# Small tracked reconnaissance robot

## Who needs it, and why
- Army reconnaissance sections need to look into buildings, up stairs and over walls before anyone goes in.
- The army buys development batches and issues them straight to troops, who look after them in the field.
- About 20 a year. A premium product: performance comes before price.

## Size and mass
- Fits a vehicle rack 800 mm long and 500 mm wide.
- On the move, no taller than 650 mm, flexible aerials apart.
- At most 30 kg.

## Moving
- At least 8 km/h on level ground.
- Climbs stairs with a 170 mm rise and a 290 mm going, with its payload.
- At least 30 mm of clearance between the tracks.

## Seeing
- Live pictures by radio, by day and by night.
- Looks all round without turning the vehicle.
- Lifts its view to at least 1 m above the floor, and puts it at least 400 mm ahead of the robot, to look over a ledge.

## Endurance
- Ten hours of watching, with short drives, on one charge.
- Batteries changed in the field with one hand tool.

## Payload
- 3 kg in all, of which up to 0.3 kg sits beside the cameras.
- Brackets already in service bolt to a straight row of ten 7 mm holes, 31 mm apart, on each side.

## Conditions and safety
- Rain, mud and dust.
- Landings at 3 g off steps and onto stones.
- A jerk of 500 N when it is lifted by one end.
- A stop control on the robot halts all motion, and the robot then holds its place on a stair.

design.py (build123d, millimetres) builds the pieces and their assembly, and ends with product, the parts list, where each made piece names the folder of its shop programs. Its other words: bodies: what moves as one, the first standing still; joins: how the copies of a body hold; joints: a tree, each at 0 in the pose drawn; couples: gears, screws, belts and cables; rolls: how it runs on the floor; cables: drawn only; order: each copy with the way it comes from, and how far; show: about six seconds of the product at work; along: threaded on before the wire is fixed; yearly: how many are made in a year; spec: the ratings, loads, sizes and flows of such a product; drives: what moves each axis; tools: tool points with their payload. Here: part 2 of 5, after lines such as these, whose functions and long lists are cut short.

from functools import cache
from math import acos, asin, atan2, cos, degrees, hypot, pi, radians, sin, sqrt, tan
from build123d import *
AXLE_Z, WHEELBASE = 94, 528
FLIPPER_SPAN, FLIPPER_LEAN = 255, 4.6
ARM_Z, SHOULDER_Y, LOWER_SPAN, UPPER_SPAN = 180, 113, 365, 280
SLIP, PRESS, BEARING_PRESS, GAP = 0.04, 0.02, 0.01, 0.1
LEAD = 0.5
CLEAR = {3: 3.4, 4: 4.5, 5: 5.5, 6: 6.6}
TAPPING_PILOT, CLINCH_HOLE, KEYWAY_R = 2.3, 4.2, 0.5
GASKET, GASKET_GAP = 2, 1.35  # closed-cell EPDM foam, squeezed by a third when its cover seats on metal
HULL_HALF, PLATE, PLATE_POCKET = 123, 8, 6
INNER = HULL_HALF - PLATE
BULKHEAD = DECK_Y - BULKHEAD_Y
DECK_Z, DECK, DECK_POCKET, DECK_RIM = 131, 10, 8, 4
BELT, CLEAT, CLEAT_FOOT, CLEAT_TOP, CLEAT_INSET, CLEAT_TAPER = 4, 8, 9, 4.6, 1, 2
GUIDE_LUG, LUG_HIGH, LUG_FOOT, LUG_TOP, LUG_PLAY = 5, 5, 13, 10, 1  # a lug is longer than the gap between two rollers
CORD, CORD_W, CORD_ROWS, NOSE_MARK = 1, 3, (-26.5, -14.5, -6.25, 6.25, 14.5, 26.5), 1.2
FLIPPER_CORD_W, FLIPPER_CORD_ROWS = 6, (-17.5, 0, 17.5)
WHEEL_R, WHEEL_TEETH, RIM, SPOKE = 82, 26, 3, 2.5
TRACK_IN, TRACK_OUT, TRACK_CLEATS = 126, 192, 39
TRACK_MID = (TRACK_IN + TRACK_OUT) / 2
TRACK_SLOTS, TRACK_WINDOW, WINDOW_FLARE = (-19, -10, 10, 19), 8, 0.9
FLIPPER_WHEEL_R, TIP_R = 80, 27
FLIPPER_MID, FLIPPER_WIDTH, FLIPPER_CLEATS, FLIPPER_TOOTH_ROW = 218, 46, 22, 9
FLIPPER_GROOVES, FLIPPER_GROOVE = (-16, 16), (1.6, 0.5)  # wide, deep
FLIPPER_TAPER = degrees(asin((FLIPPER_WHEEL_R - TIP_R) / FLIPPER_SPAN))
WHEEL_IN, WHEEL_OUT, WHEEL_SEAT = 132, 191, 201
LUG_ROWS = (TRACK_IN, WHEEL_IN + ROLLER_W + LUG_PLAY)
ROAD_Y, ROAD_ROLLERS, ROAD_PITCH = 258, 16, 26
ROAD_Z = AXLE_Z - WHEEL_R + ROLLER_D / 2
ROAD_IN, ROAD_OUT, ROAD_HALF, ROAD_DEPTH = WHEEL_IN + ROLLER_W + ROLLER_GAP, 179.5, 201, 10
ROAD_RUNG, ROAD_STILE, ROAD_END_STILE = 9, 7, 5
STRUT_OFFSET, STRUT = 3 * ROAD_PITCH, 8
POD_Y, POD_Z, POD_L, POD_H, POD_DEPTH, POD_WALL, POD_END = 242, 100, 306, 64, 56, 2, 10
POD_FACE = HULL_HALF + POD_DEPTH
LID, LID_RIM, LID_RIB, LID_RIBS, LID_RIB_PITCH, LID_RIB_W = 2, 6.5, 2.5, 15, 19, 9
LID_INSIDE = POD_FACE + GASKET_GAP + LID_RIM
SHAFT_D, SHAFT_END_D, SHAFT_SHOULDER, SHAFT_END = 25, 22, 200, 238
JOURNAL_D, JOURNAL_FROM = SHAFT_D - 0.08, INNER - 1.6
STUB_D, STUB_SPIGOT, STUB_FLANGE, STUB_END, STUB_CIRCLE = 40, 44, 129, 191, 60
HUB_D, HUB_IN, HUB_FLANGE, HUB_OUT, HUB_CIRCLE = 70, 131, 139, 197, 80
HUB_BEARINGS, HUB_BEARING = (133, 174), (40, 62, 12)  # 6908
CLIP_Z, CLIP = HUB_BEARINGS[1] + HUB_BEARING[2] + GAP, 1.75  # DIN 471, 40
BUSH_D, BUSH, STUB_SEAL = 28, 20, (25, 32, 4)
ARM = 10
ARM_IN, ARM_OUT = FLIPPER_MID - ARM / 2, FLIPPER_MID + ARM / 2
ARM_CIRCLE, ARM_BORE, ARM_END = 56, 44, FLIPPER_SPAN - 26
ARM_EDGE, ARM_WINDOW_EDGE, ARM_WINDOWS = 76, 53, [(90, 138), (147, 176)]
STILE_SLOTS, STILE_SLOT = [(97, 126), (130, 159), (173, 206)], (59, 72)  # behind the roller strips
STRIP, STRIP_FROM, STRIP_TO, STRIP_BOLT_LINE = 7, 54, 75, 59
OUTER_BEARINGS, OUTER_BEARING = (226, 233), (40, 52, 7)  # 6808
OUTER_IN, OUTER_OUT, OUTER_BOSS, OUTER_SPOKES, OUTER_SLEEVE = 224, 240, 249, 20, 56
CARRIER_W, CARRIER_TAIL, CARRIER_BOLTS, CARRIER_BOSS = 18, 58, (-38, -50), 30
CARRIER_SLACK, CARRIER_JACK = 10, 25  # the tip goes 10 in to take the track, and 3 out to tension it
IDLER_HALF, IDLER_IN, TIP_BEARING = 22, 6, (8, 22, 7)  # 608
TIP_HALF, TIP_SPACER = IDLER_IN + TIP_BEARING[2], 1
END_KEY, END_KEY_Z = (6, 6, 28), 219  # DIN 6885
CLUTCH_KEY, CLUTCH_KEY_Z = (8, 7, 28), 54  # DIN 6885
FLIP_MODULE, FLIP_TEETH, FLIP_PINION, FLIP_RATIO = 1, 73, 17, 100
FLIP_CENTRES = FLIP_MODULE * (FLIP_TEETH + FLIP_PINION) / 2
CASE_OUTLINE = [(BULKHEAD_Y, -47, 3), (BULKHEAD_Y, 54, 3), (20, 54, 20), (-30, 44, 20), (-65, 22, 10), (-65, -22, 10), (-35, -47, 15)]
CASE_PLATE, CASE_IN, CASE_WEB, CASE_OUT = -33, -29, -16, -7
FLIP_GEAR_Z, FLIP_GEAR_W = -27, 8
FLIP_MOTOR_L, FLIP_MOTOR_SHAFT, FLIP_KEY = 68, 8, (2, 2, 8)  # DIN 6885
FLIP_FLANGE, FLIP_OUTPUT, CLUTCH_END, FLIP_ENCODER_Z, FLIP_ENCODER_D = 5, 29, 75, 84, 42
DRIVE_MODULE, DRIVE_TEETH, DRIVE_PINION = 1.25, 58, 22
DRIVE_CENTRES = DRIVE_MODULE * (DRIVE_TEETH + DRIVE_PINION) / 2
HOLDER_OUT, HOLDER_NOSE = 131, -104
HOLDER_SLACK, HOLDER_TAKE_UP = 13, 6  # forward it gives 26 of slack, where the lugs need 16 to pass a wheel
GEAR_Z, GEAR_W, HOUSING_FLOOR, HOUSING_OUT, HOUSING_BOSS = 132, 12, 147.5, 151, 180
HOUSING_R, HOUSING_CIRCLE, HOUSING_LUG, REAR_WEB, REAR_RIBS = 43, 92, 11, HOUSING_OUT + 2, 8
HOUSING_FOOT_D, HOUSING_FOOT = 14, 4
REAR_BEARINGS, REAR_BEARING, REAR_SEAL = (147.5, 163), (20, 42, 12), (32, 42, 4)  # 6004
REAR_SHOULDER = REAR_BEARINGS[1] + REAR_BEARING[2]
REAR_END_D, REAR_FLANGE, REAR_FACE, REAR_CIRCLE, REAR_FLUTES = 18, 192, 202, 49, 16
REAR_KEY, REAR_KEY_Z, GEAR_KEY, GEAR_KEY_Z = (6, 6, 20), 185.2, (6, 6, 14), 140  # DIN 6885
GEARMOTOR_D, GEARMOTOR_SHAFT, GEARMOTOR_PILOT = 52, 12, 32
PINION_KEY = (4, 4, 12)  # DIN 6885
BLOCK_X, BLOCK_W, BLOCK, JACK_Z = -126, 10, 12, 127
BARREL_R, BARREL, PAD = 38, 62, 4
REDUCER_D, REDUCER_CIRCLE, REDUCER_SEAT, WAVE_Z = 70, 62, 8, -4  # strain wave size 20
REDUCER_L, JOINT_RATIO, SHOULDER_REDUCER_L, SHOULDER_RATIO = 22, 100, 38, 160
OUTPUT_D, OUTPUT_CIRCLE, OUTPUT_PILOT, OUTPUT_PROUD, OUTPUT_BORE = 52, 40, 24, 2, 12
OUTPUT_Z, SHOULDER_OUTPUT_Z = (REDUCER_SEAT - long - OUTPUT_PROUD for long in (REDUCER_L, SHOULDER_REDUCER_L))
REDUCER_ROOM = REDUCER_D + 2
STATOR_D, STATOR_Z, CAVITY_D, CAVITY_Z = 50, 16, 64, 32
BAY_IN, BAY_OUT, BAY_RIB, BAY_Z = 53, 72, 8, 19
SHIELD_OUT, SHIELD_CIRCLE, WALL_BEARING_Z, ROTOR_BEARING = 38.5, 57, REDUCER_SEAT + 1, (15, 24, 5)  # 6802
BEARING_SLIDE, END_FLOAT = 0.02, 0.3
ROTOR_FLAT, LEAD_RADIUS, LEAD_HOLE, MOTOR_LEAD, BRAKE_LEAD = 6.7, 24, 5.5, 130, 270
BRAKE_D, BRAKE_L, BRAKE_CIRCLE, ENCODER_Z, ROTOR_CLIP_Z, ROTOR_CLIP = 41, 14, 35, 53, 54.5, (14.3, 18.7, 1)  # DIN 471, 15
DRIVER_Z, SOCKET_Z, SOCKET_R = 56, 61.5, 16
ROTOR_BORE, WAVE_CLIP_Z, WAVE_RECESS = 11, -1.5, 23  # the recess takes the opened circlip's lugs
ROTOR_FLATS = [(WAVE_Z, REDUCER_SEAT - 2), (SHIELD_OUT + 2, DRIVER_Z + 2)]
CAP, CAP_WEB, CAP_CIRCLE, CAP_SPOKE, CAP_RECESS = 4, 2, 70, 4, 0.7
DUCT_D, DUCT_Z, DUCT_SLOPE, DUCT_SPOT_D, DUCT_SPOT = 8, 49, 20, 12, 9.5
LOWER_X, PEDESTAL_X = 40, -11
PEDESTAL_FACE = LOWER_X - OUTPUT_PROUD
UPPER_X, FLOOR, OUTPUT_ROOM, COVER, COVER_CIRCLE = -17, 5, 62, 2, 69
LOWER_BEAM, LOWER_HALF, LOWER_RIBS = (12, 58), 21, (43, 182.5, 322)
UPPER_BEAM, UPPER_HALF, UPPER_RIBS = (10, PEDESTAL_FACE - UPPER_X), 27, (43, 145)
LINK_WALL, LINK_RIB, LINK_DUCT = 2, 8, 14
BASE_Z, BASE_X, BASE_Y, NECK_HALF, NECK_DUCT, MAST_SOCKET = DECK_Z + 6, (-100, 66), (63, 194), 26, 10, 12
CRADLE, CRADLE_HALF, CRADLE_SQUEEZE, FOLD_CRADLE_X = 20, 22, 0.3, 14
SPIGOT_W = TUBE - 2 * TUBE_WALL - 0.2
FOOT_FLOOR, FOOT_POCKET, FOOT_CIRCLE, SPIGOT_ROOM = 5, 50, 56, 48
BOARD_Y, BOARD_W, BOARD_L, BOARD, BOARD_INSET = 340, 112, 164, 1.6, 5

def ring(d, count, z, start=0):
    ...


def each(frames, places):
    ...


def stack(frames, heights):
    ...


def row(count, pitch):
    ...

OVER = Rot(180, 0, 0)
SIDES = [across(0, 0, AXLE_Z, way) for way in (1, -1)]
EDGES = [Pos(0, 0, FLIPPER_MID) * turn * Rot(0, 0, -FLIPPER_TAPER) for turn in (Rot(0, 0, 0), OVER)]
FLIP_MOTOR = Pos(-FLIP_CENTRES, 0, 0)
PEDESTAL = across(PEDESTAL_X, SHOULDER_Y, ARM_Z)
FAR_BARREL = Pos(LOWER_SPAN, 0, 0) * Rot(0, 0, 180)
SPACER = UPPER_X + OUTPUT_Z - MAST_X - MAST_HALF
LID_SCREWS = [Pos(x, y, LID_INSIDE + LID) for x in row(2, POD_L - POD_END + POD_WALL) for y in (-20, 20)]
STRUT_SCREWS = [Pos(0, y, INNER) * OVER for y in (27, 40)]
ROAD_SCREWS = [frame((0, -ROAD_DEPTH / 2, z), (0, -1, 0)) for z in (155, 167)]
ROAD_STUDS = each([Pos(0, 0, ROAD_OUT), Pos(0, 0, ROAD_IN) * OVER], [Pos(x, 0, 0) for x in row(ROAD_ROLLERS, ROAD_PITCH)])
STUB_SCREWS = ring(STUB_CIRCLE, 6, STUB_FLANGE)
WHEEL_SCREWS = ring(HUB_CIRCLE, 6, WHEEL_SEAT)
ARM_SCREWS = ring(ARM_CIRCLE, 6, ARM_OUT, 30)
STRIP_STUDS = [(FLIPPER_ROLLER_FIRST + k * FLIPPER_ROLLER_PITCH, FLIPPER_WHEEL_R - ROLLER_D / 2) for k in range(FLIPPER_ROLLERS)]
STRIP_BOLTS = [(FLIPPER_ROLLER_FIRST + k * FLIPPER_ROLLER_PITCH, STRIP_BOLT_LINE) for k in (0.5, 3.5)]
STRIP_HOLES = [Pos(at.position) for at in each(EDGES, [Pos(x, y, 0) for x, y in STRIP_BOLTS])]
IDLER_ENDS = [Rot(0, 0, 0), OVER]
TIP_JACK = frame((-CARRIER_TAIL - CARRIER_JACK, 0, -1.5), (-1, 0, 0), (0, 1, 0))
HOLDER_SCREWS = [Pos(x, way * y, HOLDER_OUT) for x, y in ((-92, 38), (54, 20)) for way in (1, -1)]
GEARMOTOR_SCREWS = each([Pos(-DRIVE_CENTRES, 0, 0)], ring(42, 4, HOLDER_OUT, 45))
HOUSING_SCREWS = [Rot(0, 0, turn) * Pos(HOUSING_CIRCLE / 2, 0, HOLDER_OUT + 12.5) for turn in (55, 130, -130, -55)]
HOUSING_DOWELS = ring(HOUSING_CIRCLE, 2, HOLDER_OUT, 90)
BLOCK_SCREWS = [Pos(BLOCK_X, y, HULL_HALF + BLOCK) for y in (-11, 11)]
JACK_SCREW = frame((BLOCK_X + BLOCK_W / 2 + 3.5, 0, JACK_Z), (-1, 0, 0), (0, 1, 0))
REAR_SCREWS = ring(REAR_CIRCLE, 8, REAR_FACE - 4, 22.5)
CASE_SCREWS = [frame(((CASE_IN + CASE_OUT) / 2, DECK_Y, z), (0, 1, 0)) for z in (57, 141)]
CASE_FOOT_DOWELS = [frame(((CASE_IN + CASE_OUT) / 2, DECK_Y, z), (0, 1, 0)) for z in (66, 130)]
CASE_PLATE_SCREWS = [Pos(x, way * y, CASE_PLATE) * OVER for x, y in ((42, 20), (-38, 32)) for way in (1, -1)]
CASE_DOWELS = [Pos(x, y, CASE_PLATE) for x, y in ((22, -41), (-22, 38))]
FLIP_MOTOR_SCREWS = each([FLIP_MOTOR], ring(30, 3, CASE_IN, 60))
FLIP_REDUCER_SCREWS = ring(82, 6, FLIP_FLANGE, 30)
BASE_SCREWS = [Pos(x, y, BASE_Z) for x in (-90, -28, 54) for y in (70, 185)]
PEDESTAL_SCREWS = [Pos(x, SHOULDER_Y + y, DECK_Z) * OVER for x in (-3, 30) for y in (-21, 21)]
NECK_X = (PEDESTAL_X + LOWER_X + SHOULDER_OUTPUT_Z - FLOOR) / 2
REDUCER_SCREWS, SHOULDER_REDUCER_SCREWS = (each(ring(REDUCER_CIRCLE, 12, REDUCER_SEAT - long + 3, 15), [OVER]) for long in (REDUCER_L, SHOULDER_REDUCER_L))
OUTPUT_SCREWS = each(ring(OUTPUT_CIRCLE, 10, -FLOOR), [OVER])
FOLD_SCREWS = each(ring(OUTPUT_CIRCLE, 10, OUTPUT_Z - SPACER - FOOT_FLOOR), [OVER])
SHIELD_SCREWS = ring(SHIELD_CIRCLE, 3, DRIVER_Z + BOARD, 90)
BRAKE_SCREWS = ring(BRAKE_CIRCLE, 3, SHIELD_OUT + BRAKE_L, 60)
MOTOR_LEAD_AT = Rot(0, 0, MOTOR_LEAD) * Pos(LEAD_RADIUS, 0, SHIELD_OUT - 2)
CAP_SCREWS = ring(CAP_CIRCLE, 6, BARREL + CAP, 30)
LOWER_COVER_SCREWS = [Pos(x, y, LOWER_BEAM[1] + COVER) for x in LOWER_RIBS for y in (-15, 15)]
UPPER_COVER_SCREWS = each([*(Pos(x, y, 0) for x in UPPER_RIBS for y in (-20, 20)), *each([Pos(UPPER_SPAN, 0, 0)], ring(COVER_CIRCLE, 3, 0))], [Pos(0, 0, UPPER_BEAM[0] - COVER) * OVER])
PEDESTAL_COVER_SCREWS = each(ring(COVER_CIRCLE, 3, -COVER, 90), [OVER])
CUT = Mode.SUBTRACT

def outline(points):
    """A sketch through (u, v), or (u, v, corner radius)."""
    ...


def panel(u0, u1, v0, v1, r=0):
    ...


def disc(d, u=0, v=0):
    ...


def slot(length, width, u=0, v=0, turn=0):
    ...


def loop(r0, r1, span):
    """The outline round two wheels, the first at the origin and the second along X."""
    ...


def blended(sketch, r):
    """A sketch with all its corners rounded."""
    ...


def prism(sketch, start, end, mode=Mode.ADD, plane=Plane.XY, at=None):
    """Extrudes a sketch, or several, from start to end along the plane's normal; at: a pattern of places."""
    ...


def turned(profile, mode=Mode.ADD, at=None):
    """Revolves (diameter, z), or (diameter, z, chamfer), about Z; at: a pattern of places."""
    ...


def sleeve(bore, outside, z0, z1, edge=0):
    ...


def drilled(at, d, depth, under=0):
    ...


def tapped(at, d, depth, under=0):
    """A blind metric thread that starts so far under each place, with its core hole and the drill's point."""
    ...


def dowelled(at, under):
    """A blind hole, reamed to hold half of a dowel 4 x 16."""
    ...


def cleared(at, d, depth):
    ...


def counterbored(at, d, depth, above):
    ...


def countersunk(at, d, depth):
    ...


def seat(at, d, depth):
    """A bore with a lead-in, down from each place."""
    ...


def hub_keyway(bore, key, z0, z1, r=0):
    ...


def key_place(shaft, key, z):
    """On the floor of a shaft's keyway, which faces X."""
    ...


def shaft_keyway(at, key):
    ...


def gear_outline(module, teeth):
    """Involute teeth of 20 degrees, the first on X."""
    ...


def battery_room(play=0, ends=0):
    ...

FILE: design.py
@cache
def make_battery_lid():
    """A tray, stiff enough to squeeze its gasket from end to end; the lands under its screws set the gap."""
    top, land = LID_INSIDE + LID, POD_L / 2 - POD_END + POD_WALL
    with BuildPart() as lid:
        prism(panel(-POD_L / 2, POD_L / 2, -POD_H / 2, POD_H / 2, 3), POD_FACE, top)
        prism(panel(-land, land, -POD_H, POD_H), POD_FACE, POD_FACE + GASKET_GAP, CUT)
        prism(battery_room(), POD_FACE, LID_INSIDE, CUT)
        prism([panel(x - LID_RIB_W / 2, x + LID_RIB_W / 2, -POD_H / 2, POD_H / 2) for x in row(LID_RIBS, LID_RIB_PITCH)], top, top + LID_RIB)
        cleared(LID_SCREWS, 4, top - POD_FACE)
    return lid.part


@cache
def make_roller_rail():
    """A ladder with a roller at both ends of each rung."""
    plan = Plane.XZ
    stiles = {x: ROAD_STILE if abs(x) <= STRUT_OFFSET + ROAD_PITCH else ROAD_END_STILE for x in row(ROAD_ROLLERS - 1, ROAD_PITCH) if abs(x) != STRUT_OFFSET}
    half = (ROAD_PITCH - ROAD_RUNG) / 2
    with BuildPart() as rail:
        prism(panel(-ROAD_HALF, ROAD_HALF, ROAD_IN, ROAD_OUT, 2), -ROAD_DEPTH / 2, ROAD_DEPTH / 2, plane=plan)
        prism([panel(x - half, x + half, ROAD_IN + stile, ROAD_OUT - stile, 4.5) for x, stile in stiles.items()], -ROAD_DEPTH / 2, ROAD_DEPTH / 2, CUT, plan)
        countersunk(each([Pos(x, 0, 0) for x in (-STRUT_OFFSET, STRUT_OFFSET)], ROAD_SCREWS), 4, ROAD_DEPTH)
        tapped(ROAD_STUDS, 5, 8.2)
    return rail.part


@cache
def make_strut():
    top = POD_Z - POD_H / 2 - ROAD_Z - 0.5
    with BuildPart() as strut:
        shape = [(top, HULL_HALF), (top, ROAD_OUT, 3), (ROAD_DEPTH / 2, ROAD_OUT), (ROAD_DEPTH / 2, 149), (22, 140, 8), (22, HULL_HALF)]
        prism(outline(shape), -STRUT / 2, STRUT / 2, plane=Plane.YZ)
        prism(disc(20, 31, 161), -STRUT / 2, STRUT / 2, CUT, Plane.YZ)
        tapped(STRUT_SCREWS, 5, 10.5, PLATE)
        tapped(ROAD_SCREWS, 4, 11.5, ROAD_DEPTH)
    return strut.part


# ---------------------------------------------------------------- tracks and wheels


def belt_places(r0, r1, span, count, start=0):
    """Even steps along a track's cord line from its far end, with X along the track and Y outward."""
    r0, r1 = r0 + BELT / 2, r1 + BELT / 2
    angle, run = acos((r0 - r1) / span), sqrt(span**2 - (r0 - r1) ** 2)
    half = r1 * angle + run + r0 * (pi - angle)
    places = []
    for k in range(count):
        s = 2 * half * (k + start) / count
        way, s = (1, s) if s <= half else (-1, 2 * half - s)
        along = min(max(s - r1 * angle, 0), run)
        turn = min(s / r1, angle) + max(s - r1 * angle - run, 0) / r0
        centre, r = span * (1 - along / run), r1 + (r0 - r1) * along / run
        places.append(Pos(centre + r * cos(turn), way * r * sin(turn), 0) * Rot(0, 0, way * degrees(turn) - 90))
    return places


def belt(r0, r1, span, width):
    prism(loop(r0 + BELT, r1 + BELT, span), -width / 2, width / 2)
    prism(loop(r0, r1, span), -width / 2, width / 2, CUT)


def cleats(places, width):
    top, foot = BELT / 2 + CLEAT, width / 2 - CLEAT_INSET
    with BuildPart(mode=Mode.PRIVATE) as cleat:
        prism(outline([(-CLEAT_FOOT / 2, 1), (CLEAT_FOOT / 2, 1), (CLEAT_TOP / 2, top), (-CLEAT_TOP / 2, top)]), -foot, foot)
        prism(outline([(1, -foot), (1, foot), (top, foot - CLEAT_TAPER), (top, CLEAT_TAPER - foot)]), -CLEAT_FOOT, CLEAT_FOOT, Mode.INTERSECT, Plane.YZ)
    with Locations(*places):
        add(cleat.part)


def guide_lug(high, foot, top):
    return outline([(-foot / 2, -1), (-top / 2, -BELT / 2 - high), (top / 2, -BELT / 2 - high), (foot / 2, -1)])


def layer(r0, r1, span, inner, outer):
    """A band of a track, between two heights over its inner face."""
    return loop(r0 + outer, r1 + outer, span) - loop(r0 + inner, r1 + inner, span)


def cord_layer(path):
    return layer(*path, (BELT - CORD) / 2, (BELT + CORD) / 2)


def nose_mark():
    return panel(-NOSE_MARK / 2, NOSE_MARK / 2, -BELT, PRESS - CORD / 2)


def cord_beds(path, wide, rows, marks):
    """The room of the cords, and the marks of the mandrel's noses that hold them in the middle of the belt."""
    prism(cord_layer(path), -wide / 2, wide / 2, CUT, at=[Pos(0, 0, z) for z in rows])
    prism(nose_mark(), -TRACK_OUT, TRACK_OUT, CUT, at=marks)


TRACK_PATH, FLIPPER_PATH = (WHEEL_R, WHEEL_R, WHEELBASE), (FLIPPER_WHEEL_R, TIP_R, FLIPPER_SPAN)


def windows(places, length, width, rows):
    """They widen outward, to shed dirt and to leave the mould."""
    inner, outer = length / 2 - WINDOW_FLARE, length / 2 + WINDOW_FLARE
    prism(outline([(-inner, -BELT), (inner, -BELT), (outer, BELT), (-outer, BELT)]), -width / 2, width / 2, CUT, at=stack(places, rows))


@cache
def make_track():
    """A lattice of cleats and corded strands. The wheels' teeth drive in the middle windows; two rows of lugs straddle the inner rollers and the wheels' inner rims."""
    path, width = TRACK_PATH, TRACK_OUT - TRACK_IN
    with BuildPart() as track:
        belt(*path, width)
        windows(belt_places(*path, 2 * TRACK_CLEATS, 0.5), TRACK_WINDOW, TRACK_WINDOW, [0])
        windows(belt_places(*path, TRACK_CLEATS, 0.5), 27, 3, TRACK_SLOTS)
        cleats(belt_places(*path, TRACK_CLEATS), width)
        prism(guide_lug(LUG_HIGH, LUG_FOOT, LUG_TOP), 0, GUIDE_LUG, at=stack(belt_places(*path, TRACK_CLEATS), [z - TRACK_MID for z in LUG_ROWS]))
        cord_beds(path, CORD_W, CORD_ROWS, belt_places(*path, TRACK_CLEATS, 0.5))
    return track.part


@cache
def make_flipper_track():
    """A corded belt, whose lugs run between the two halves of wheel and tip."""
    path, (wide, deep) = FLIPPER_PATH, FLIPPER_GROOVE
    with BuildPart() as track:
        belt(*path, FLIPPER_WIDTH)
        prism(layer(*path, BELT - deep, BELT + deep), -wide / 2, wide / 2, CUT, at=[Pos(0, 0, z) for z in FLIPPER_GROOVES])
        windows(belt_places(*path, 2 * FLIPPER_CLEATS, 0.5), TRACK_WINDOW, 6.5, (-FLIPPER_TOOTH_ROW, FLIPPER_TOOTH_ROW))
        cleats(belt_places(*path, FLIPPER_CLEATS), FLIPPER_WIDTH)
        prism(guide_lug(3, 7, 4), -ARM / 2, ARM / 2, at=belt_places(*path, FLIPPER_CLEATS))
        cord_beds(path, FLIPPER_CORD_W, FLIPPER_CORD_ROWS, belt_places(*path, FLIPPER_CLEATS, 0.5))
    return track.part


@cache
def make_cord(path, wide):
    """An endless band of aramid cords, moulded into a strand. Six of them stretch 0.1 % under a track's peak pull of 240 N."""
    with BuildPart() as cord:
        prism(cord_layer(path), -wide / 2, wide / 2)
    return cord.part


def lug_groove():
    """The points of a wheel's profile round the track's second row of lugs."""
    floor, z0, z1 = 2 * (WHEEL_R - LUG_HIGH - LEAD), LUG_ROWS[1] - LUG_PLAY, LUG_ROWS[1] + GUIDE_LUG + LUG_PLAY
    return [(2 * WHEEL_R, z0, 1), (floor, z0), (floor, z1), (2 * WHEEL_R, z1, 1)]


def wheel_teeth(r, z, width, phase=0):
    tooth = outline([(r - 1, -2.8), (r + 3.6, -1.6), (r + 3.6, 1.6), (r - 1, 2.8)])
    prism(tooth, z - width / 2, z + width / 2, at=ring(0, WHEEL_TEETH, 0, 180 / WHEEL_TEETH + phase))


def spokes(count, r0, r1, z0, z1, start=0):
    prism(panel(r0 - 1, r1 + 1, -SPOKE / 2, SPOKE / 2), z0, z1, at=ring(0, count, 0, start))


@cache
def make_front_wheel():
    d, inside, groove = 2 * WHEEL_R, 2 * (WHEEL_R - RIM), lug_groove()
    with BuildPart() as wheel:
        turned([(94, WHEEL_IN), (d, WHEEL_IN, 1), (d, WHEEL_OUT, 1), (inside, WHEEL_OUT), (inside, WHEEL_IN + RIM), (99, WHEEL_IN + RIM), (99, HUB_FLANGE + RIM),
                (HUB_D + 6, HUB_FLANGE + RIM), (HUB_D + 6, WHEEL_OUT), (HUB_D + 0.3, WHEEL_OUT), (HUB_D + 0.3, HUB_FLANGE, 1), (94, HUB_FLANGE)])
        sleeve(groove[1][0] - 2 * SPOKE, d - 1, groove[0][1] - SPOKE, groove[-1][1] + SPOKE)
        spokes(12, HUB_D / 2 + 2, WHEEL_R - RIM, HUB_FLANGE, WHEEL_OUT)
        turned([(d + 2, groove[0][1] - 2), (d - 2, groove[0][1]), *groove[1:3], (d - 2, groove[-1][1]), (d + 2, groove[-1][1] + 2)], CUT)
        prism(disc(11), HUB_FLANGE - WHEEL_SEAT, WHEEL_OUT - WHEEL_SEAT, at=WHEEL_SCREWS)
        prism(disc(HUB_D + 0.3), WHEEL_IN, WHEEL_OUT, CUT)
        wheel_teeth(WHEEL_R, TRACK_MID, TRACK_WINDOW - 2)
        cleared(WHEEL_SCREWS, 5, WHEEL_SEAT - HUB_FLANGE)
    return wheel.part


SPROCKET_PHASE = (90 - FLIPPER_LEAN) % (360 / WHEEL_TEETH)


@cache
def make_flipper_sprocket():
    """The inner half of the flipper's wheel, which the front wheel drives."""
    d, inside, face, rim_in = 2 * FLIPPER_WHEEL_R, 2 * (FLIPPER_WHEEL_R - RIM), ARM_IN - 1, FLIPPER_MID - FLIPPER_WIDTH / 2 + 1
    with BuildPart() as wheel:
        sleeve(inside, d, rim_in, face, 0.6)
        sleeve(HUB_D + 0.3, 94, WHEEL_OUT, WHEEL_SEAT, 0.6)
        spokes(OUTER_SPOKES, 47, FLIPPER_WHEEL_R - RIM, rim_in, face)
        sleeve(91, 96, rim_in, face)
        wheel_teeth(FLIPPER_WHEEL_R, FLIPPER_MID - FLIPPER_TOOTH_ROW, 5, SPROCKET_PHASE)
        cleared(WHEEL_SCREWS, 5, WHEEL_SEAT - WHEEL_OUT)
    return wheel.part


@cache
def make_flipper_wheel():
    """The outer half, which idles on the flipper's hub; its lip and the sleeve's shut the bearings in."""
    d, inside, bore = 2 * FLIPPER_WHEEL_R, 2 * (FLIPPER_WHEEL_R - RIM), OUTER_SLEEVE + 2 * GAP
    with BuildPart() as wheel:
        sleeve(inside, d, OUTER_IN, OUTER_OUT, 0.6)
        turned([(bore, OUTER_IN, LEAD), (60, OUTER_IN), (60, OUTER_OUT - 3), (72, OUTER_OUT - 3), (72, OUTER_IN), (78, OUTER_IN), (78, OUTER_OUT), (61, OUTER_OUT), (61, OUTER_BOSS, 1),
                (OUTER_BEARING[1], OUTER_BOSS, LEAD), (OUTER_BEARING[1], OUTER_OUT + 2), (48, OUTER_OUT + 2), (48, OUTER_OUT), (bore, OUTER_OUT)])
        spokes(OUTER_SPOKES, 38, FLIPPER_WHEEL_R - RIM, OUTER_IN, OUTER_OUT)
        prism(disc(9, FLIPPER_WHEEL_R - 5.2), OUTER_OUT - 4, OUTER_OUT - 1, at=ring(0, OUTER_SPOKES, 0, 180 / OUTER_SPOKES))
        wheel_teeth(FLIPPER_WHEEL_R, FLIPPER_MID + FLIPPER_TOOTH_ROW, 5)
        drilled(ring(67, 4, OUTER_OUT, 20), 3.4, 3)
    return wheel.part


@cache
def make_bearing_sleeve():
    """Gives the flipper's nylon wheel a true seat."""
    bore = OUTER_BEARING[1] - BEARING_PRESS
    with BuildPart() as bush:
        turned([(48, OUTER_IN), (OUTER_SLEEVE, OUTER_IN), (OUTER_SLEEVE, OUTER_OUT, LEAD), (bore, OUTER_OUT, LEAD), (bore, OUTER_BEARINGS[0]), (48, OUTER_BEARINGS[0])])
    return bush.part


@cache
def make_rear_wheel():
    """A closed drum, ribbed between its face and an inner web, whose rim reaches over the gear housing. The holes through both let a key reach the holder's screws."""
    d, inside, face, skirt, tube = 2 * WHEEL_R, 2 * (WHEEL_R - RIM), WHEEL_OUT - 2, 2 * (DRIVE_CENTRES + 21), 54
    bore, web, hub = REAR_SEAL[0] + 0.3, REAR_WEB + SPOKE, HOUSING_BOSS + 2
    with BuildPart() as wheel:
        turned([(d - 12, WHEEL_IN, 0.6), (d, WHEEL_IN, 1), *lug_groove(), (d, face, 4), (76, face), (72, REAR_FLANGE), (bore, REAR_FLANGE, LEAD), (bore, hub), (tube, hub),
                (tube, REAR_WEB, 1), (skirt, REAR_WEB, 1.5), (skirt, WHEEL_IN + 9), (d - 12, WHEEL_IN + 5)])
        turned([(tube + 2 * SPOKE, web), (inside, web, 2), (inside, face - RIM, 3), (66, face - RIM), (66, hub), (tube + 2 * SPOKE, hub - 4)], CUT)
        spokes(REAR_RIBS, tube / 2 + 2, WHEEL_R - RIM, REAR_WEB + 1, face - 2.5, 80 + 180 / REAR_RIBS)
        prism(panel(-7, 7, TRACK_MID + 6, TRACK_MID + 16, 2), WHEEL_R - 6, WHEEL_R + 1, CUT, Plane.YZ, ring(0, REAR_RIBS, 0, 80))
        wheel_teeth(WHEEL_R, TRACK_MID, TRACK_WINDOW - 2)
        key_holes = [(58, 0), (54, -16), (54, 16), (45, -8), (45, 8)]
        drilled([Rot(0, 0, half + turn) * Pos(r, 0, face) for half in (80, 260) for r, turn in key_holes], 9, face - REAR_WEB)
        drilled(REAR_SCREWS, 5, 8, 6)
    return wheel.part


# ---------------------------------------------------------------- front axle


@cache
def make_stub_axle():
    with BuildPart() as stub:
        turned([(BUSH_D, INNER, LEAD), (STUB_SPIGOT - SLIP, INNER, LEAD), (STUB_SPIGOT - SLIP, HULL_HALF), (76, HULL_HALF, LEAD), (76, STUB_FLANGE, LEAD), (45, STUB_FLANGE),
                (45, HUB_BEARINGS[0]), (STUB_D, HUB_BEARINGS[0]), (STUB_D, CLIP_Z), (37.5, CLIP_Z), (37.5, CLIP_Z + 1.85), (STUB_D, CLIP_Z + 1.85), (STUB_D, STUB_END, LEAD),
                (STUB_SEAL[1], STUB_END, LEAD), (STUB_SEAL[1], STUB_END - STUB_SEAL[2]), (BUSH_D, STUB_END - STUB_SEAL[2], LEAD), (BUSH_D, STUB_END - STUB_SEAL[2] - BUSH),
                (26.5, STUB_END - STUB_SEAL[2] - BUSH), (26.5, INNER + BUSH), (BUSH_D, INNER + BUSH)])
        countersunk(STUB_SCREWS, 5, STUB_FLANGE - HULL_HALF)
    return stub.part


@cache
def make_front_hub():
    bore, first, second = HUB_BEARING[1] - BEARING_PRESS, HUB_BEARINGS[0] + HUB_BEARING[2], HUB_BEARINGS[1]
    with BuildPart() as hub:
        turned([(bore, HUB_IN, LEAD), (92, HUB_IN, LEAD), (92, HUB_FLANGE, LEAD), (HUB_D, HUB_FLANGE), (HUB_D, HUB_OUT, 1), (bore, HUB_OUT, LEAD), (bore, second), (59, second), (59, first), (bore, first)])
        drilled(ring(HUB_CIRCLE, 6, HUB_FLANGE), 5, HUB_FLANGE - HUB_IN)
    return hub.part


END_KEYS = [key_place(SHAFT_END_D, END_KEY, way * END_KEY_Z) for way in (1, -1)]
CLUTCH_KEY_AT = key_place(SHAFT_D, CLUTCH_KEY, CLUTCH_KEY_Z)


def make_flipper_shaft():
    half = [(0, SHAFT_END), (SHAFT_END_D - SLIP, SHAFT_END, LEAD), (SHAFT_END_D - SLIP, SHAFT_SHOULDER), (JOURNAL_D, SHAFT_SHOULDER, LEAD), (JOURNAL_D, JOURNAL_FROM), (SHAFT_D, JOURNAL_FROM)]
    with BuildPart() as shaft:
        turned(half + [(p[0], -p[1], *p[2:]) for p in half[::-1]])
        shaft_keyway(END_KEYS, END_KEY)
        shaft_keyway([CLUTCH_KEY_AT], CLUTCH_KEY)
        tapped([Pos(0, 0, SHAFT_END), OVER * Pos(0, 0, SHAFT_END)], 6, 15)
    return shaft.part


# ---------------------------------------------------------------- flippers


@cache
def make_flipper_hub():
    end = OUTER_OUT - 0.3
    with BuildPart() as hub:
        turned([(SHAFT_END_D, SHAFT_SHOULDER, LEAD), (36, SHAFT_SHOULDER, LEAD), (36, ARM_IN - 8), (66, ARM_IN - 8, LEAD), (66, ARM_IN, LEAD), (ARM_BORE - SLIP, ARM_IN),
                (ARM_BORE - SLIP, OUTER_BEARINGS[0], LEAD), (OUTER_BEARING[0], OUTER_BEARINGS[0]), (OUTER_BEARING[0], end, LEAD), (SHAFT_END_D, end, LEAD)])
        hub_keyway(SHAFT_END_D, END_KEY, SHAFT_SHOULDER, end)
        drilled(ARM_SCREWS, 4, 8, ARM)
    return hub.part


def taper(line, x):
    """Half the width at x between two lines that run beside the flipper's track, so far from its wheel's middle."""
    return (line - x * sin(radians(FLIPPER_TAPER))) / cos(radians(FLIPPER_TAPER))


@cache
def make_flipper_arm():
    half = [(-36, 21, 20), (0, 41, 30), (72, taper(ARM_EDGE, 72), 12), (ARM_END, taper(ARM_EDGE, ARM_END), 4)]
    with BuildPart() as arm:
        prism(outline(half + [(x, -y, r) for x, y, r in half[::-1]]), ARM_IN, ARM_OUT)
        ladder = [outline([(a, -taper(ARM_WINDOW_EDGE, a), 5), (b, -taper(ARM_WINDOW_EDGE, b), 5), (b, taper(ARM_WINDOW_EDGE, b), 5), (a, taper(ARM_WINDOW_EDGE, a), 5)]) for a, b in ARM_WINDOWS]
        root = outline([(44, -32, 5), (80, -40, 5), (80, 40, 5), (44, 32, 5)])
        prism([*ladder, root], ARM_IN, ARM_OUT, CUT)
        prism([panel(a, b, *STILE_SLOT, 4.5) for a, b in STILE_SLOTS], -ARM / 2, ARM / 2, CUT, at=EDGES)
        lap = FLIPPER_SPAN - CARRIER_TAIL - CARRIER_SLACK
        prism(panel(lap, FLIPPER_SPAN, -CARRIER_W / 2 - GAP, CARRIER_W / 2 + GAP, 4.5), ARM_IN, FLIPPER_MID, CUT)
        prism(slot(2 * (FLIPPER_SPAN - lap), CLEAR[5], FLIPPER_SPAN), ARM_IN, ARM_OUT, CUT)
        drilled([Pos(FLIPPER_SPAN, 0, FLIPPER_MID) * TIP_JACK], 4, CARRIER_JACK)
        seat([Pos(0, 0, ARM_IN) * OVER], ARM_BORE, ARM)
        countersunk(ARM_SCREWS, 4, ARM)
        cleared(each(STRIP_HOLES, [Pos(0, 0, ARM / 2)]), 4, ARM)
    return arm.part


@cache
def make_roller_strip():
    with BuildPart() as strip:
        first, last, back = STRIP_STUDS[0][0] - 6, STRIP_STUDS[-1][0] + 6, STRIP_TO - 12
        lugs = [point for x, _ in STRIP_BOLTS for point in ((x - 11, back, 5), (x - 4, STRIP_FROM, 4), (x + 4, STRIP_FROM, 4), (x + 11, back, 5))]
        prism(outline([(first, back, 3), *lugs, (last, back, 3), (last, STRIP_TO, 3), (first, STRIP_TO, 3)]), -STRIP / 2, STRIP / 2)
        drilled([Pos(x, y, STRIP / 2) for x, y in STRIP_STUDS], 5, STRIP)
        cleared([Pos(x, y, STRIP / 2) for x, y in STRIP_BOLTS], 4, STRIP)
    return strip.part


@cache
def make_tip_carrier():
    """Its boss holds the tip's two bearings, 19 apart. A screw in the arm's rung pushes it out to tension the track."""
    with BuildPart() as carrier:
        with BuildSketch(Plane.XY.offset(-ARM / 2)) as plan:
            add(panel(-CARRIER_TAIL, 0, -CARRIER_W / 2, CARRIER_W / 2, 5))
            Circle(CARRIER_BOSS / 2)
            fillet([v for v in plan.vertices() if -14 < v.X < -10], 6)
        extrude(amount=ARM / 2)
        prism(disc(CARRIER_BOSS), -TIP_HALF, TIP_HALF)
        seat(stack(IDLER_ENDS, [TIP_HALF]), TIP_BEARING[1] - BEARING_PRESS, TIP_BEARING[2])
        prism(disc(18), -TIP_HALF, TIP_HALF, CUT)
        cleared([Pos(x, 0, 0) for x in CARRIER_BOLTS], 5, ARM / 2)
    return carrier.part


@cache
def make_tip_idler():
    """One half of the tip's wheel, dished over the carrier's boss."""
    bore, dish, floor = TIP_BEARING[0] + GAP, CARRIER_BOSS + 2, TIP_HALF + TIP_SPACER
    with BuildPart() as idler:
        turned([(bore, floor), (dish, floor), (dish, IDLER_IN, LEAD), (2 * TIP_R, IDLER_IN, LEAD), (2 * TIP_R, 13), (27, IDLER_HALF), (20.5, IDLER_HALF), (20.5, IDLER_HALF - 3), (bore, IDLER_HALF - 3, LEAD)])
    return idler.part


@cache
def make_tip_axle():
    """The end screws clamp idlers and inner rings against its shoulder."""
    d, end = TIP_BEARING[0] - PRESS, IDLER_HALF - 3 - GAP
    with BuildPart() as axle:
        turned([(0, -end), (d, -end, LEAD), (d, -IDLER_IN), (11, -IDLER_IN), (11, IDLER_IN), (d, IDLER_IN), (d, end, LEAD), (0, end)])
        tapped(each(IDLER_ENDS, [Pos(0, 0, end)]), 4, 10)
    return axle.part


@cache
def make_idler_cap():
    with BuildPart() as cap:
        sleeve(0, 20, IDLER_HALF - 3, IDLER_HALF + 1, LEAD)
        countersunk([Pos(0, 0, IDLER_HALF + 1)], 4, 4)
    return cap.part


CAP_SEAT, REAR_SEAT = OUTER_OUT + 3, REAR_FACE - 5


@cache
def make_hub_cap():
    with BuildPart() as cap:
        turned([(CLEAR[6], OUTER_OUT), (44, OUTER_OUT), (44, OUTER_OUT + 2.6), (51, OUTER_OUT + 2.6), (51, OUTER_BOSS - 1.5, LEAD), (43, OUTER_BOSS - 1.5), (37, CAP_SEAT + 2), (37, CAP_SEAT), (CLEAR[6], CAP_SEAT)])
    return cap.part


@cache
def make_axle_washer():
    with BuildPart() as washer:
        turned([(CLEAR[6], 0), (34, 0, LEAD), (34, 5, 1), (27, 5, LEAD), (27, 2.5), (CLEAR[6], 2.5)])
    return washer.part

# ---------------------------------------------------------------- flipper drive


def make_gear_case():
    with BuildPart() as case:
        prism(outline(CASE_OUTLINE), CASE_IN, CASE_OUT)
        with BuildSketch() as room:
            Circle(FLIP_MODULE * FLIP_TEETH / 2 + 2.5)
            add(slot(40, 24, 8 - FLIP_CENTRES))
        prism(room.sketch, CASE_IN, CASE_WEB, CUT)
        seat([Pos(0, 0, CASE_OUT)], 50, CASE_OUT - CASE_WEB)
        tapped(FLIP_REDUCER_SCREWS, 4, 9.5, FLIP_FLANGE - CASE_OUT)
        tapped(CASE_PLATE_SCREWS, 3, 7, CASE_IN - CASE_PLATE)
        tapped(each([SIDES[0].inverse()], CASE_SCREWS), 6, 13.5, BULKHEAD)
        dowelled(each([SIDES[0].inverse()], CASE_FOOT_DOWELS), BULKHEAD)
        drilled(each(CASE_DOWELS, [OVER]), 4 - PRESS, CASE_OUT - CASE_PLATE)
    return case.part


def make_motor_plate():
    """Open toward the bulkhead, so that it comes off with its motor while the shaft stays in."""
    with BuildPart() as plate:
        prism(outline(CASE_OUTLINE), CASE_PLATE, CASE_IN)
        prism(slot(100, 28, 36), CASE_PLATE, CASE_IN, CUT)
        seat([FLIP_MOTOR * Pos(0, 0, CASE_IN)], 20 + SLIP, CASE_IN - CASE_PLATE)
        drilled(each(CASE_DOWELS, [OVER]), 4 + PRESS, CASE_IN - CASE_PLATE)
        cleared(CASE_PLATE_SCREWS, 3, CASE_IN - CASE_PLATE)
        countersunk(FLIP_MOTOR_SCREWS, 3, CASE_IN - CASE_PLATE)
    return plate.part


def make_flipper_gear():
    with BuildPart() as gear:
        prism(gear_outline(FLIP_MODULE, FLIP_TEETH), 0, FLIP_GEAR_W)
        seat([Pos(0, 0, FLIP_GEAR_W)], 32 - 2 * PRESS, FLIP_GEAR_W)
        drilled(ring(50, 8, FLIP_GEAR_W), 11, FLIP_GEAR_W)
    return gear.part


def make_flipper_pinion():
    with BuildPart() as gear:
        prism(gear_outline(FLIP_MODULE, FLIP_PINION), 0, FLIP_GEAR_W + 1)
        seat([OVER], FLIP_MOTOR_SHAFT, FLIP_GEAR_W + 1)
        hub_keyway(FLIP_MOTOR_SHAFT, FLIP_KEY, 0, FLIP_GEAR_W + 1, KEYWAY_R)
    return gear.part


# ---------------------------------------------------------------- track drive


@cache
def make_axle_holder():
    """Carries the motor and the gear housing, and slides on the side plate: forward to take the track, back to tension it, as the screw in its nose is turned out against the block."""
    half = [(HOLDER_NOSE, 44, 6), (-32, 43, 20), (0, 53, 12), (32, 44, 12), (73, 25, 8)]
    travel = HOLDER_SLACK + HOLDER_TAKE_UP
    with BuildPart() as holder:
        prism(outline(half + [(x, -y, r) for x, y, r in half[::-1]]), HULL_HALF, HOLDER_OUT)
        under_gear = outline([(-24, 30, 7), (-24, -30, 7), (10, -39, 12), (36, -17, 12), (36, 17, 12), (10, 39, 12)])
        prism([under_gear, panel(HOLDER_NOSE + 12, -DRIVE_CENTRES - 21, -30, 30, 7)], HULL_HALF + 1.3, HOLDER_OUT, CUT)
        seat([Pos(-DRIVE_CENTRES, 0, HULL_HALF) * OVER], GEARMOTOR_PILOT + SLIP, HOLDER_OUT - HULL_HALF)
        prism(slot(CLEAR[5] + travel, CLEAR[5], HOLDER_SLACK - travel / 2), HULL_HALF - HOLDER_OUT, 0, CUT, at=HOLDER_SCREWS)
        countersunk(GEARMOTOR_SCREWS, 4, HOLDER_OUT - HULL_HALF)
        drilled(HOUSING_SCREWS, 4, HOLDER_OUT - HULL_HALF, 12.5)
        drilled(HOUSING_DOWELS, 4 - PRESS, HOLDER_OUT - HULL_HALF)
        drilled([JACK_SCREW], 5, 30)
    return holder.part


@cache
def make_gear_housing():
    """Two low feet carry its sealing face round the motor's front screws."""
    bore = REAR_BEARING[1] - BEARING_PRESS
    with BuildPart() as housing:
        lugs = [disc(HOUSING_LUG, at.position.X, at.position.Y) for at in HOUSING_SCREWS + HOUSING_DOWELS]
        feet = [disc(HOUSING_FOOT_D, at.position.X, at.position.Y) for at in GEARMOTOR_SCREWS[1:3]]
        for pads, high in ((lugs, HOUSING_OUT - HOLDER_OUT), (feet, HOUSING_FOOT)):
            with BuildSketch(Plane.XY.offset(HOLDER_OUT)):
                add([Rot(0, 0, 180) * loop(HOUSING_R, 19, DRIVE_CENTRES), *pads])
                offset(amount=6.5)
                offset(amount=-6.5)
            extrude(amount=high)
        sleeve(0, 50, HOUSING_OUT, HOUSING_BOSS)
        with BuildSketch() as room:
            Circle(DRIVE_MODULE * DRIVE_TEETH / 2 + 3)
            add(slot(49, 33, 8 - DRIVE_CENTRES))
        prism(room.sketch, HOLDER_OUT, HOUSING_FLOOR, CUT)
        seat([Pos(0, 0, HOUSING_FLOOR) * OVER], bore, REAR_BEARING[2])
        seat([Pos(0, 0, HOUSING_BOSS)], bore, HOUSING_BOSS - REAR_BEARINGS[1])
        prism(disc(37), HOUSING_FLOOR, HOUSING_BOSS, CUT)
        counterbored(HOUSING_SCREWS, 4, 12.5, 8)
        drilled(each(HOUSING_DOWELS, [OVER]), 4 + PRESS, HOUSING_OUT - HOLDER_OUT)
    return housing.part


@cache
def make_drive_gear():
    width = HOUSING_FLOOR - GEAR_Z
    with BuildPart() as gear:
        prism(gear_outline(DRIVE_MODULE, DRIVE_TEETH), 0, GEAR_W)
        turned([(0, GEAR_W), (29.6, GEAR_W), (27, GEAR_W + 1.3), (27, width), (0, width)])
        seat([OVER], REAR_BEARING[0], width)
        hub_keyway(REAR_BEARING[0], GEAR_KEY, 0, width, KEYWAY_R)
        drilled(ring(47, 8, GEAR_W, 22.5), 15.5, GEAR_W)
    return gear.part


@cache
def make_drive_pinion():
    with BuildPart() as gear:
        prism(gear_outline(DRIVE_MODULE, DRIVE_PINION), 0, GEAR_W + 1)
        seat([OVER], GEARMOTOR_SHAFT, GEAR_W + 1)
        hub_keyway(GEARMOTOR_SHAFT, PINION_KEY, 0, GEAR_W + 1, KEYWAY_R)
    return gear.part


GEAR_KEY_AT, REAR_KEY_AT = key_place(REAR_BEARING[0], GEAR_KEY, GEAR_KEY_Z), key_place(REAR_END_D, REAR_KEY, REAR_KEY_Z)


@cache
def make_rear_axle():
    end = REAR_SEAT - 0.5
    with BuildPart() as axle:
        turned([(0, GEAR_Z - 3), (26, GEAR_Z - 3, LEAD), (26, GEAR_Z), (REAR_BEARING[0], GEAR_Z), (REAR_BEARING[0], REAR_SHOULDER - LEAD, 0.3), (REAR_END_D - SLIP, REAR_SHOULDER - LEAD), (REAR_END_D - SLIP, end, LEAD), (0, end)])
        shaft_keyway([GEAR_KEY_AT], GEAR_KEY)
        shaft_keyway([REAR_KEY_AT], REAR_KEY)
        tapped([Pos(0, 0, end)], 6, 19)
    return axle.part


@cache
def make_bearing_spacer():
    """The end screw clamps gear, inner rings and hub through it, and not through the balls."""
    with BuildPart() as spacer:
        sleeve(REAR_BEARING[0] + GAP, 26, REAR_BEARINGS[0] + REAR_BEARING[2], REAR_BEARINGS[1])
    return spacer.part


@cache
def make_rear_hub():
    with BuildPart() as hub:
        turned([(REAR_END_D, REAR_SHOULDER, 0.3), (26, REAR_SHOULDER), (REAR_SEAL[0], REAR_SHOULDER + 1), (REAR_SEAL[0], REAR_FLANGE), (61, REAR_FLANGE, LEAD), (61, REAR_FACE, 1), (36, REAR_FACE, LEAD), (36, REAR_SEAT), (REAR_END_D, REAR_SEAT, LEAD)])
        hub_keyway(REAR_END_D, REAR_KEY, REAR_SHOULDER, REAR_SEAT, KEYWAY_R)
        prism(disc(7, 33), REAR_FLANGE + 3, REAR_FACE, CUT, at=ring(0, REAR_FLUTES, 0, 180 / REAR_FLUTES))
        counterbored(REAR_SCREWS, 4, 6, 4)
    return hub.part


@cache
def make_tension_block():
    with BuildPart() as block:
        prism(panel(BLOCK_X - BLOCK_W / 2, BLOCK_X + BLOCK_W / 2, -17, 17, 2), HULL_HALF, HULL_HALF + BLOCK)
        cleared(BLOCK_SCREWS, 4, BLOCK)
    return block.part


# ---------------------------------------------------------------- mast links and their joints


def barrel_inside(at):
    """Seats for reducer, rotor bearing, stator and end shield, the threads that hold them, bays between the threads, and the cable's duct into the link, which starts on a spot face."""
    bore, mouth = ROTOR_BEARING[1] - BEARING_PRESS, WALL_BEARING_Z + ROTOR_BEARING[2]
    turned([(0, 0), (REDUCER_D + SLIP + 2 * LEAD, 0), (REDUCER_D + SLIP, LEAD), (REDUCER_D + SLIP, REDUCER_SEAT), (21, REDUCER_SEAT), (21, WALL_BEARING_Z), (bore, WALL_BEARING_Z),
            (bore, mouth - LEAD), (bore + 2 * LEAD, mouth), (44, mouth), (44, STATOR_Z), (STATOR_D + SLIP, STATOR_Z),
            (STATOR_D + SLIP, CAVITY_Z - LEAD), (STATOR_D + SLIP + 2 * LEAD, CAVITY_Z), (CAVITY_D, CAVITY_Z), (CAVITY_D, BARREL), (0, BARREL)], CUT, at)
    prism(sector(BAY_IN, BAY_OUT, BAY_RIB, 4.5), BAY_Z, BARREL, CUT, at=each(at, ring(0, len(CAP_SCREWS), 0)))
    tapped(each(at, REDUCER_SCREWS), 3, 7, REDUCER_L - 3)
    tapped(each(at, SHIELD_SCREWS), 3, 7, DRIVER_Z + BOARD - CAVITY_Z)
    tapped(each(at, CAP_SCREWS), 3, 7, CAP)
    drilled(each(at, [DUCT]), DUCT_SPOT_D, DUCT_SPOT)
    drilled(each(at, [DUCT]), DUCT_D, 28)


def sector(inner, outer, rib, r):
    """A sixth of a ring, on X, between two ribs."""
    apex, reach = rib / 2 / sin(radians(30)), outer * tan(radians(30))
    return blended((disc(outer) - disc(inner)) & outline([(apex, 0), (apex + outer, -reach), (apex + outer, reach)]), r)


DUCT = Pos(CAVITY_D / 2, 0, DUCT_Z) * Rot(0, DUCT_SLOPE - 90, 0) * Pos(0, 0, 3)
DUCT_FACE = DUCT * Pos(0, 0, -DUCT_SPOT)


def output_seat(face, mouth):
    """Where a reducer's output flange is piloted and screwed on, at the bottom of a skirt round the reducer."""
    prism(disc(REDUCER_ROOM), 0, mouth, CUT, at=[face])
    seat([face], OUTPUT_PILOT + SLIP, FLOOR)
    cleared(each([face], OUTPUT_SCREWS), 4, FLOOR)


def dog_bone(span, half, blend, near=BARREL_R, far=BARREL_R):
    with BuildSketch() as sketch:
        Circle(near)
        add(disc(2 * far, span))
        add(panel(0, span, -half, half))
        fillet([v for v in sketch.vertices() if abs(abs(v.Y) - half) < 0.01], blend)
    return sketch.sketch


def make_base_plate():
    with BuildPart() as plate:
        prism(panel(*BASE_X, *BASE_Y, 6), DECK_Z, BASE_Z)
        notch = panel(FOLD_CRADLE_X - 24, FOLD_CRADLE_X + 24, 146, BASE_Y[1] + 20, 9)
        prism([disc(MAST_SOCKET + 2 * GAP, NECK_X, SHOULDER_Y), panel(-92, -20, BASE_Y[0] + 14, BASE_Y[1] - 16, 9), notch], DECK_Z, BASE_Z, CUT)
        cleared(BASE_SCREWS, 5, BASE_Z - DECK_Z)
        countersunk(PEDESTAL_SCREWS, 5, BASE_Z - DECK_Z)
    return plate.part


@cache
def make_cradle():
    """The folded links press into it with their barrels, so that a bump goes into the deck and not into the reducers."""
    with BuildPart() as cradle:
        prism(panel(-CRADLE_HALF, CRADLE_HALF, DECK_Z - ARM_Z, 6 - BARREL_R), -CRADLE / 2, CRADLE / 2)
        prism(disc(2 * BARREL_R, 0, CRADLE_SQUEEZE), -CRADLE / 2, CRADLE / 2, CUT)
    return cradle.part


def pedestal_outline(r):
    with BuildSketch() as sketch:
        Circle(r)
        add(panel(-NECK_HALF, NECK_HALF, BASE_Z - ARM_Z, 0))
    return sketch.sketch


def make_pedestal():
    width, face = PEDESTAL_FACE - PEDESTAL_X, LOWER_X + SHOULDER_OUTPUT_Z - PEDESTAL_X
    with BuildPart() as pedestal:
        with BuildSketch() as plan:
            add(pedestal_outline(BARREL_R))
            fillet([v for v in plan.vertices() if abs(abs(v.X) - NECK_HALF) < 0.01 and v.Y > BASE_Z - ARM_Z + 1], 12)
        extrude(amount=width)
        prism(disc(OUTPUT_ROOM), 0, face - FLOOR, CUT)
        output_seat(Pos(0, 0, face), width - face)
        tapped(PEDESTAL_COVER_SCREWS, 3, 7, COVER)
        tapped(each([PEDESTAL.inverse()], PEDESTAL_SCREWS), 5, 9.5, BASE_Z - DECK_Z)
        drilled([PEDESTAL.inverse() * Pos(NECK_X, SHOULDER_Y, BASE_Z) * OVER], NECK_DUCT, 24)
    return pedestal.part


def make_pedestal_cover():
    with BuildPart() as cover:
        prism(disc(2 * BARREL_R), -COVER, 0)
        cleared(PEDESTAL_COVER_SCREWS, 3, COVER)
    return cover.part


def make_pedestal_band():
    width = PEDESTAL_FACE - PEDESTAL_X
    with BuildPart() as band:
        sleeve(2 * BARREL_R + 0.2, 2 * (BARREL_R + PAD), 0, width, 1)
        prism(panel(-50, 50, -50, -22), 0, width, CUT)
    return band.part


def make_lower_link():
    low, high = LOWER_BEAM
    with BuildPart() as link:
        prism(dog_bone(LOWER_SPAN, LOWER_HALF, 9), low, high)
        prism([disc(2 * BARREL_R), disc(2 * BARREL_R, LOWER_SPAN)], 0, BARREL)
        prism(disc(2 * BARREL_R + 3), 0, low)
        rooms = [panel(a + LINK_RIB / 2, b - LINK_RIB / 2, LINK_WALL - LOWER_HALF, LOWER_HALF - LINK_WALL, 9) for a, b in zip(LOWER_RIBS, LOWER_RIBS[1:])]
        prism(rooms, low + LINK_WALL, high, CUT)
        prism(panel(LOWER_RIBS[1] - LINK_RIB, LOWER_RIBS[1] + LINK_RIB, -LINK_DUCT / 2, LINK_DUCT / 2), high - 22, high, CUT)
        flutes = [slot(LOWER_SPAN - 110, 4.6, LOWER_SPAN / 2, (low + high) / 2 + z) for z in row(3, 12)]
        prism(flutes, -LOWER_HALF, 1 - LOWER_HALF, CUT, Plane.XZ)
        barrel_inside([Pos(), FAR_BARREL])
        tapped(LOWER_COVER_SCREWS, 3, 7, COVER)
    return link.part


def make_lower_cover():
    with BuildPart() as cover:
        prism(panel(BARREL_R + 1.2, LOWER_SPAN - BARREL_R - 1.2, -LOWER_HALF, LOWER_HALF, 3), LOWER_BEAM[1], LOWER_BEAM[1] + COVER)
        cleared(LOWER_COVER_SCREWS, 3, COVER)
    return cover.part


def upper_outline(more=0):
    return dog_bone(UPPER_SPAN, UPPER_HALF + more, 30 - more, BARREL_R + more, BARREL_R + more)


def make_upper_link():
    low, high = UPPER_BEAM
    with BuildPart() as link:
        prism(upper_outline(), low, high)
        prism(disc(2 * BARREL_R), 0, BARREL)
        ends = [*UPPER_RIBS, UPPER_SPAN - 35]
        rooms = [panel(a + LINK_RIB / 2, b - LINK_RIB / 2, LINK_WALL - UPPER_HALF, UPPER_HALF - LINK_WALL, 9) for a, b in zip(ends, ends[1:])]
        prism(rooms, low, high - LINK_WALL, CUT)
        face = LOWER_X + OUTPUT_Z - UPPER_X
        prism(disc(OUTPUT_ROOM, UPPER_SPAN), low, face - FLOOR, CUT)
        prism(panel(UPPER_RIBS[1] - LINK_RIB, UPPER_SPAN, -LINK_DUCT / 2, LINK_DUCT / 2), low, low + 22, CUT)
        barrel_inside([Pos()])
        output_seat(Pos(UPPER_SPAN, 0, face), high - face)
        tapped(UPPER_COVER_SCREWS, 3, 7, COVER)
    return link.part


def make_upper_cover():
    with BuildPart() as cover:
        prism(upper_outline(), UPPER_BEAM[0] - COVER, UPPER_BEAM[0])
        prism(panel(-50, UPPER_RIBS[0] - 5, -50, 50), 0, BARREL, CUT)
        cleared(UPPER_COVER_SCREWS, 3, COVER)
    return cover.part


def make_upper_band():
    """The bumper along the top of the upper link and round both its ends."""
    with BuildPart() as band:
        prism(upper_outline(PAD), *UPPER_BEAM)
        prism(upper_outline(GAP), *UPPER_BEAM, CUT)
        prism(outline([(-50, -22), (0, -22), (0, 0), (UPPER_SPAN, 0), (UPPER_SPAN, -22), (UPPER_SPAN + 50, -22), (UPPER_SPAN + 50, -50), (-50, -50)]), *UPPER_BEAM, CUT)
    return band.part


@cache
def make_rotor_shaft():
    """Hollow for the harness, with a bearing on each side of the rotor. Its flats drive the wave generator, and the brake's hub with the encoder's ring, each behind a circlip."""
    d, foot, shoulder, end = ROTOR_BEARING[0] + BEARING_PRESS, WAVE_Z + 1, WALL_BEARING_Z + ROTOR_BEARING[2], DRIVER_Z + 1
    root, wide = ROTOR_CLIP[0], ROTOR_CLIP[2] + GAP
    wave_groove, brake_groove = ([(d, z), (root, z), (root, z + wide), (d, z + wide)] for z in (WAVE_CLIP_Z - GAP, ROTOR_CLIP_Z))
    with BuildPart() as shaft:
        turned([(ROTOR_BORE, foot, 0.3), (d, foot, 0.3), *wave_groove, (d, shoulder), (17.5, shoulder), (17.5, shoulder + 1), (20, shoulder + 1), (20, STATOR_Z + 1), (17 - SLIP, STATOR_Z + 1),
                (17 - SLIP, CAVITY_Z, 0.3), (d, CAVITY_Z), *brake_groove, (d, end, 0.3), (ROTOR_BORE, end, 0.3)])
        for z0, z1 in ROTOR_FLATS:
            prism(panel(ROTOR_FLAT, d, -d, d), z0, z1, CUT)
    return shaft.part


@cache
def make_cable_tube():
    """Turns with the reducer's output and keeps the harness off the spinning rotor shaft."""
    foot, collar, end = OUTPUT_Z - 2, WAVE_Z - 1, DRIVER_Z + 1.5
    with BuildPart() as tube:
        turned([(8, foot, LEAD), (OUTPUT_BORE - SLIP, foot, LEAD), (OUTPUT_BORE - SLIP, collar, LEAD), (9.6, collar), (9.6, end), (8, end)])
    return tube.part


@cache
def make_end_shield():
    """Holds the brake and the rotor's floating bearing, whose outer ring slides in it."""
    bore, lip = ROTOR_BEARING[1] + BEARING_SLIDE, CAVITY_Z + ROTOR_BEARING[2] + END_FLOAT
    with BuildPart() as shield:
        turned([(bore, CAVITY_Z, LEAD), (CAVITY_D - SLIP, CAVITY_Z, LEAD), (CAVITY_D - SLIP, SHIELD_OUT - 3), (42, SHIELD_OUT - 3), (42, SHIELD_OUT), (21, SHIELD_OUT), (21, lip), (bore, lip)])
        cleared(SHIELD_SCREWS, 3, DRIVER_Z + BOARD - CAVITY_Z)
        drilled(BRAKE_SCREWS, 3, SHIELD_OUT - CAVITY_Z, BRAKE_L)
        drilled([MOTOR_LEAD_AT], LEAD_HOLE, SHIELD_OUT - CAVITY_Z)
    return shield.part


@cache
def make_joint_cap():
    top = BARREL + CAP
    with BuildPart() as cap:
        turned([(0, top - CAP_WEB), (62, top - CAP_WEB), (62, BARREL), (2 * BARREL_R + 2, BARREL), (2 * BARREL_R + 2, top, 0.3), (0, top)])
        prism(sector(22, 58, CAP_SPOKE, 3.2), top - CAP_RECESS, top, CUT, at=ring(0, len(CAP_SCREWS), 0))
        countersunk(CAP_SCREWS, 3, CAP)
    return cap.part


def make_fold_spacer():
    """A cup round the fold's reducer, between its output and the mast's foot."""
    face, foot, d = OUTPUT_Z, OUTPUT_Z - SPACER, 2 * BARREL_R
    with BuildPart() as spacer:
        turned([(OUTPUT_BORE, foot - 2, LEAD), (OUTPUT_PILOT, foot - 2, LEAD), (OUTPUT_PILOT, foot), (d, foot, 3), (d, -OUTPUT_PROUD, LEAD), (REDUCER_ROOM, -OUTPUT_PROUD, LEAD), (REDUCER_ROOM, face),
                (OUTPUT_PILOT + SLIP, face, LEAD), (OUTPUT_PILOT + SLIP, face - 2.2), (OUTPUT_BORE, face - 2.2, LEAD)])
        cleared(FOLD_SCREWS, 4, SPACER + FOOT_FLOOR)
    return spacer.part


# ---------------------------------------------------------------- mast


def spigot(z0, z1):
    prism(panel(-SPIGOT_W / 2, SPIGOT_W / 2, -SPIGOT_W / 2, SPIGOT_W / 2, 4), z0, z1)


def spigot_room(z0, z1, wide=SPIGOT_ROOM):
    prism(panel(*row(2, SPIGOT_ROOM), *row(2, wide), 8.5), z0, z1, CUT)
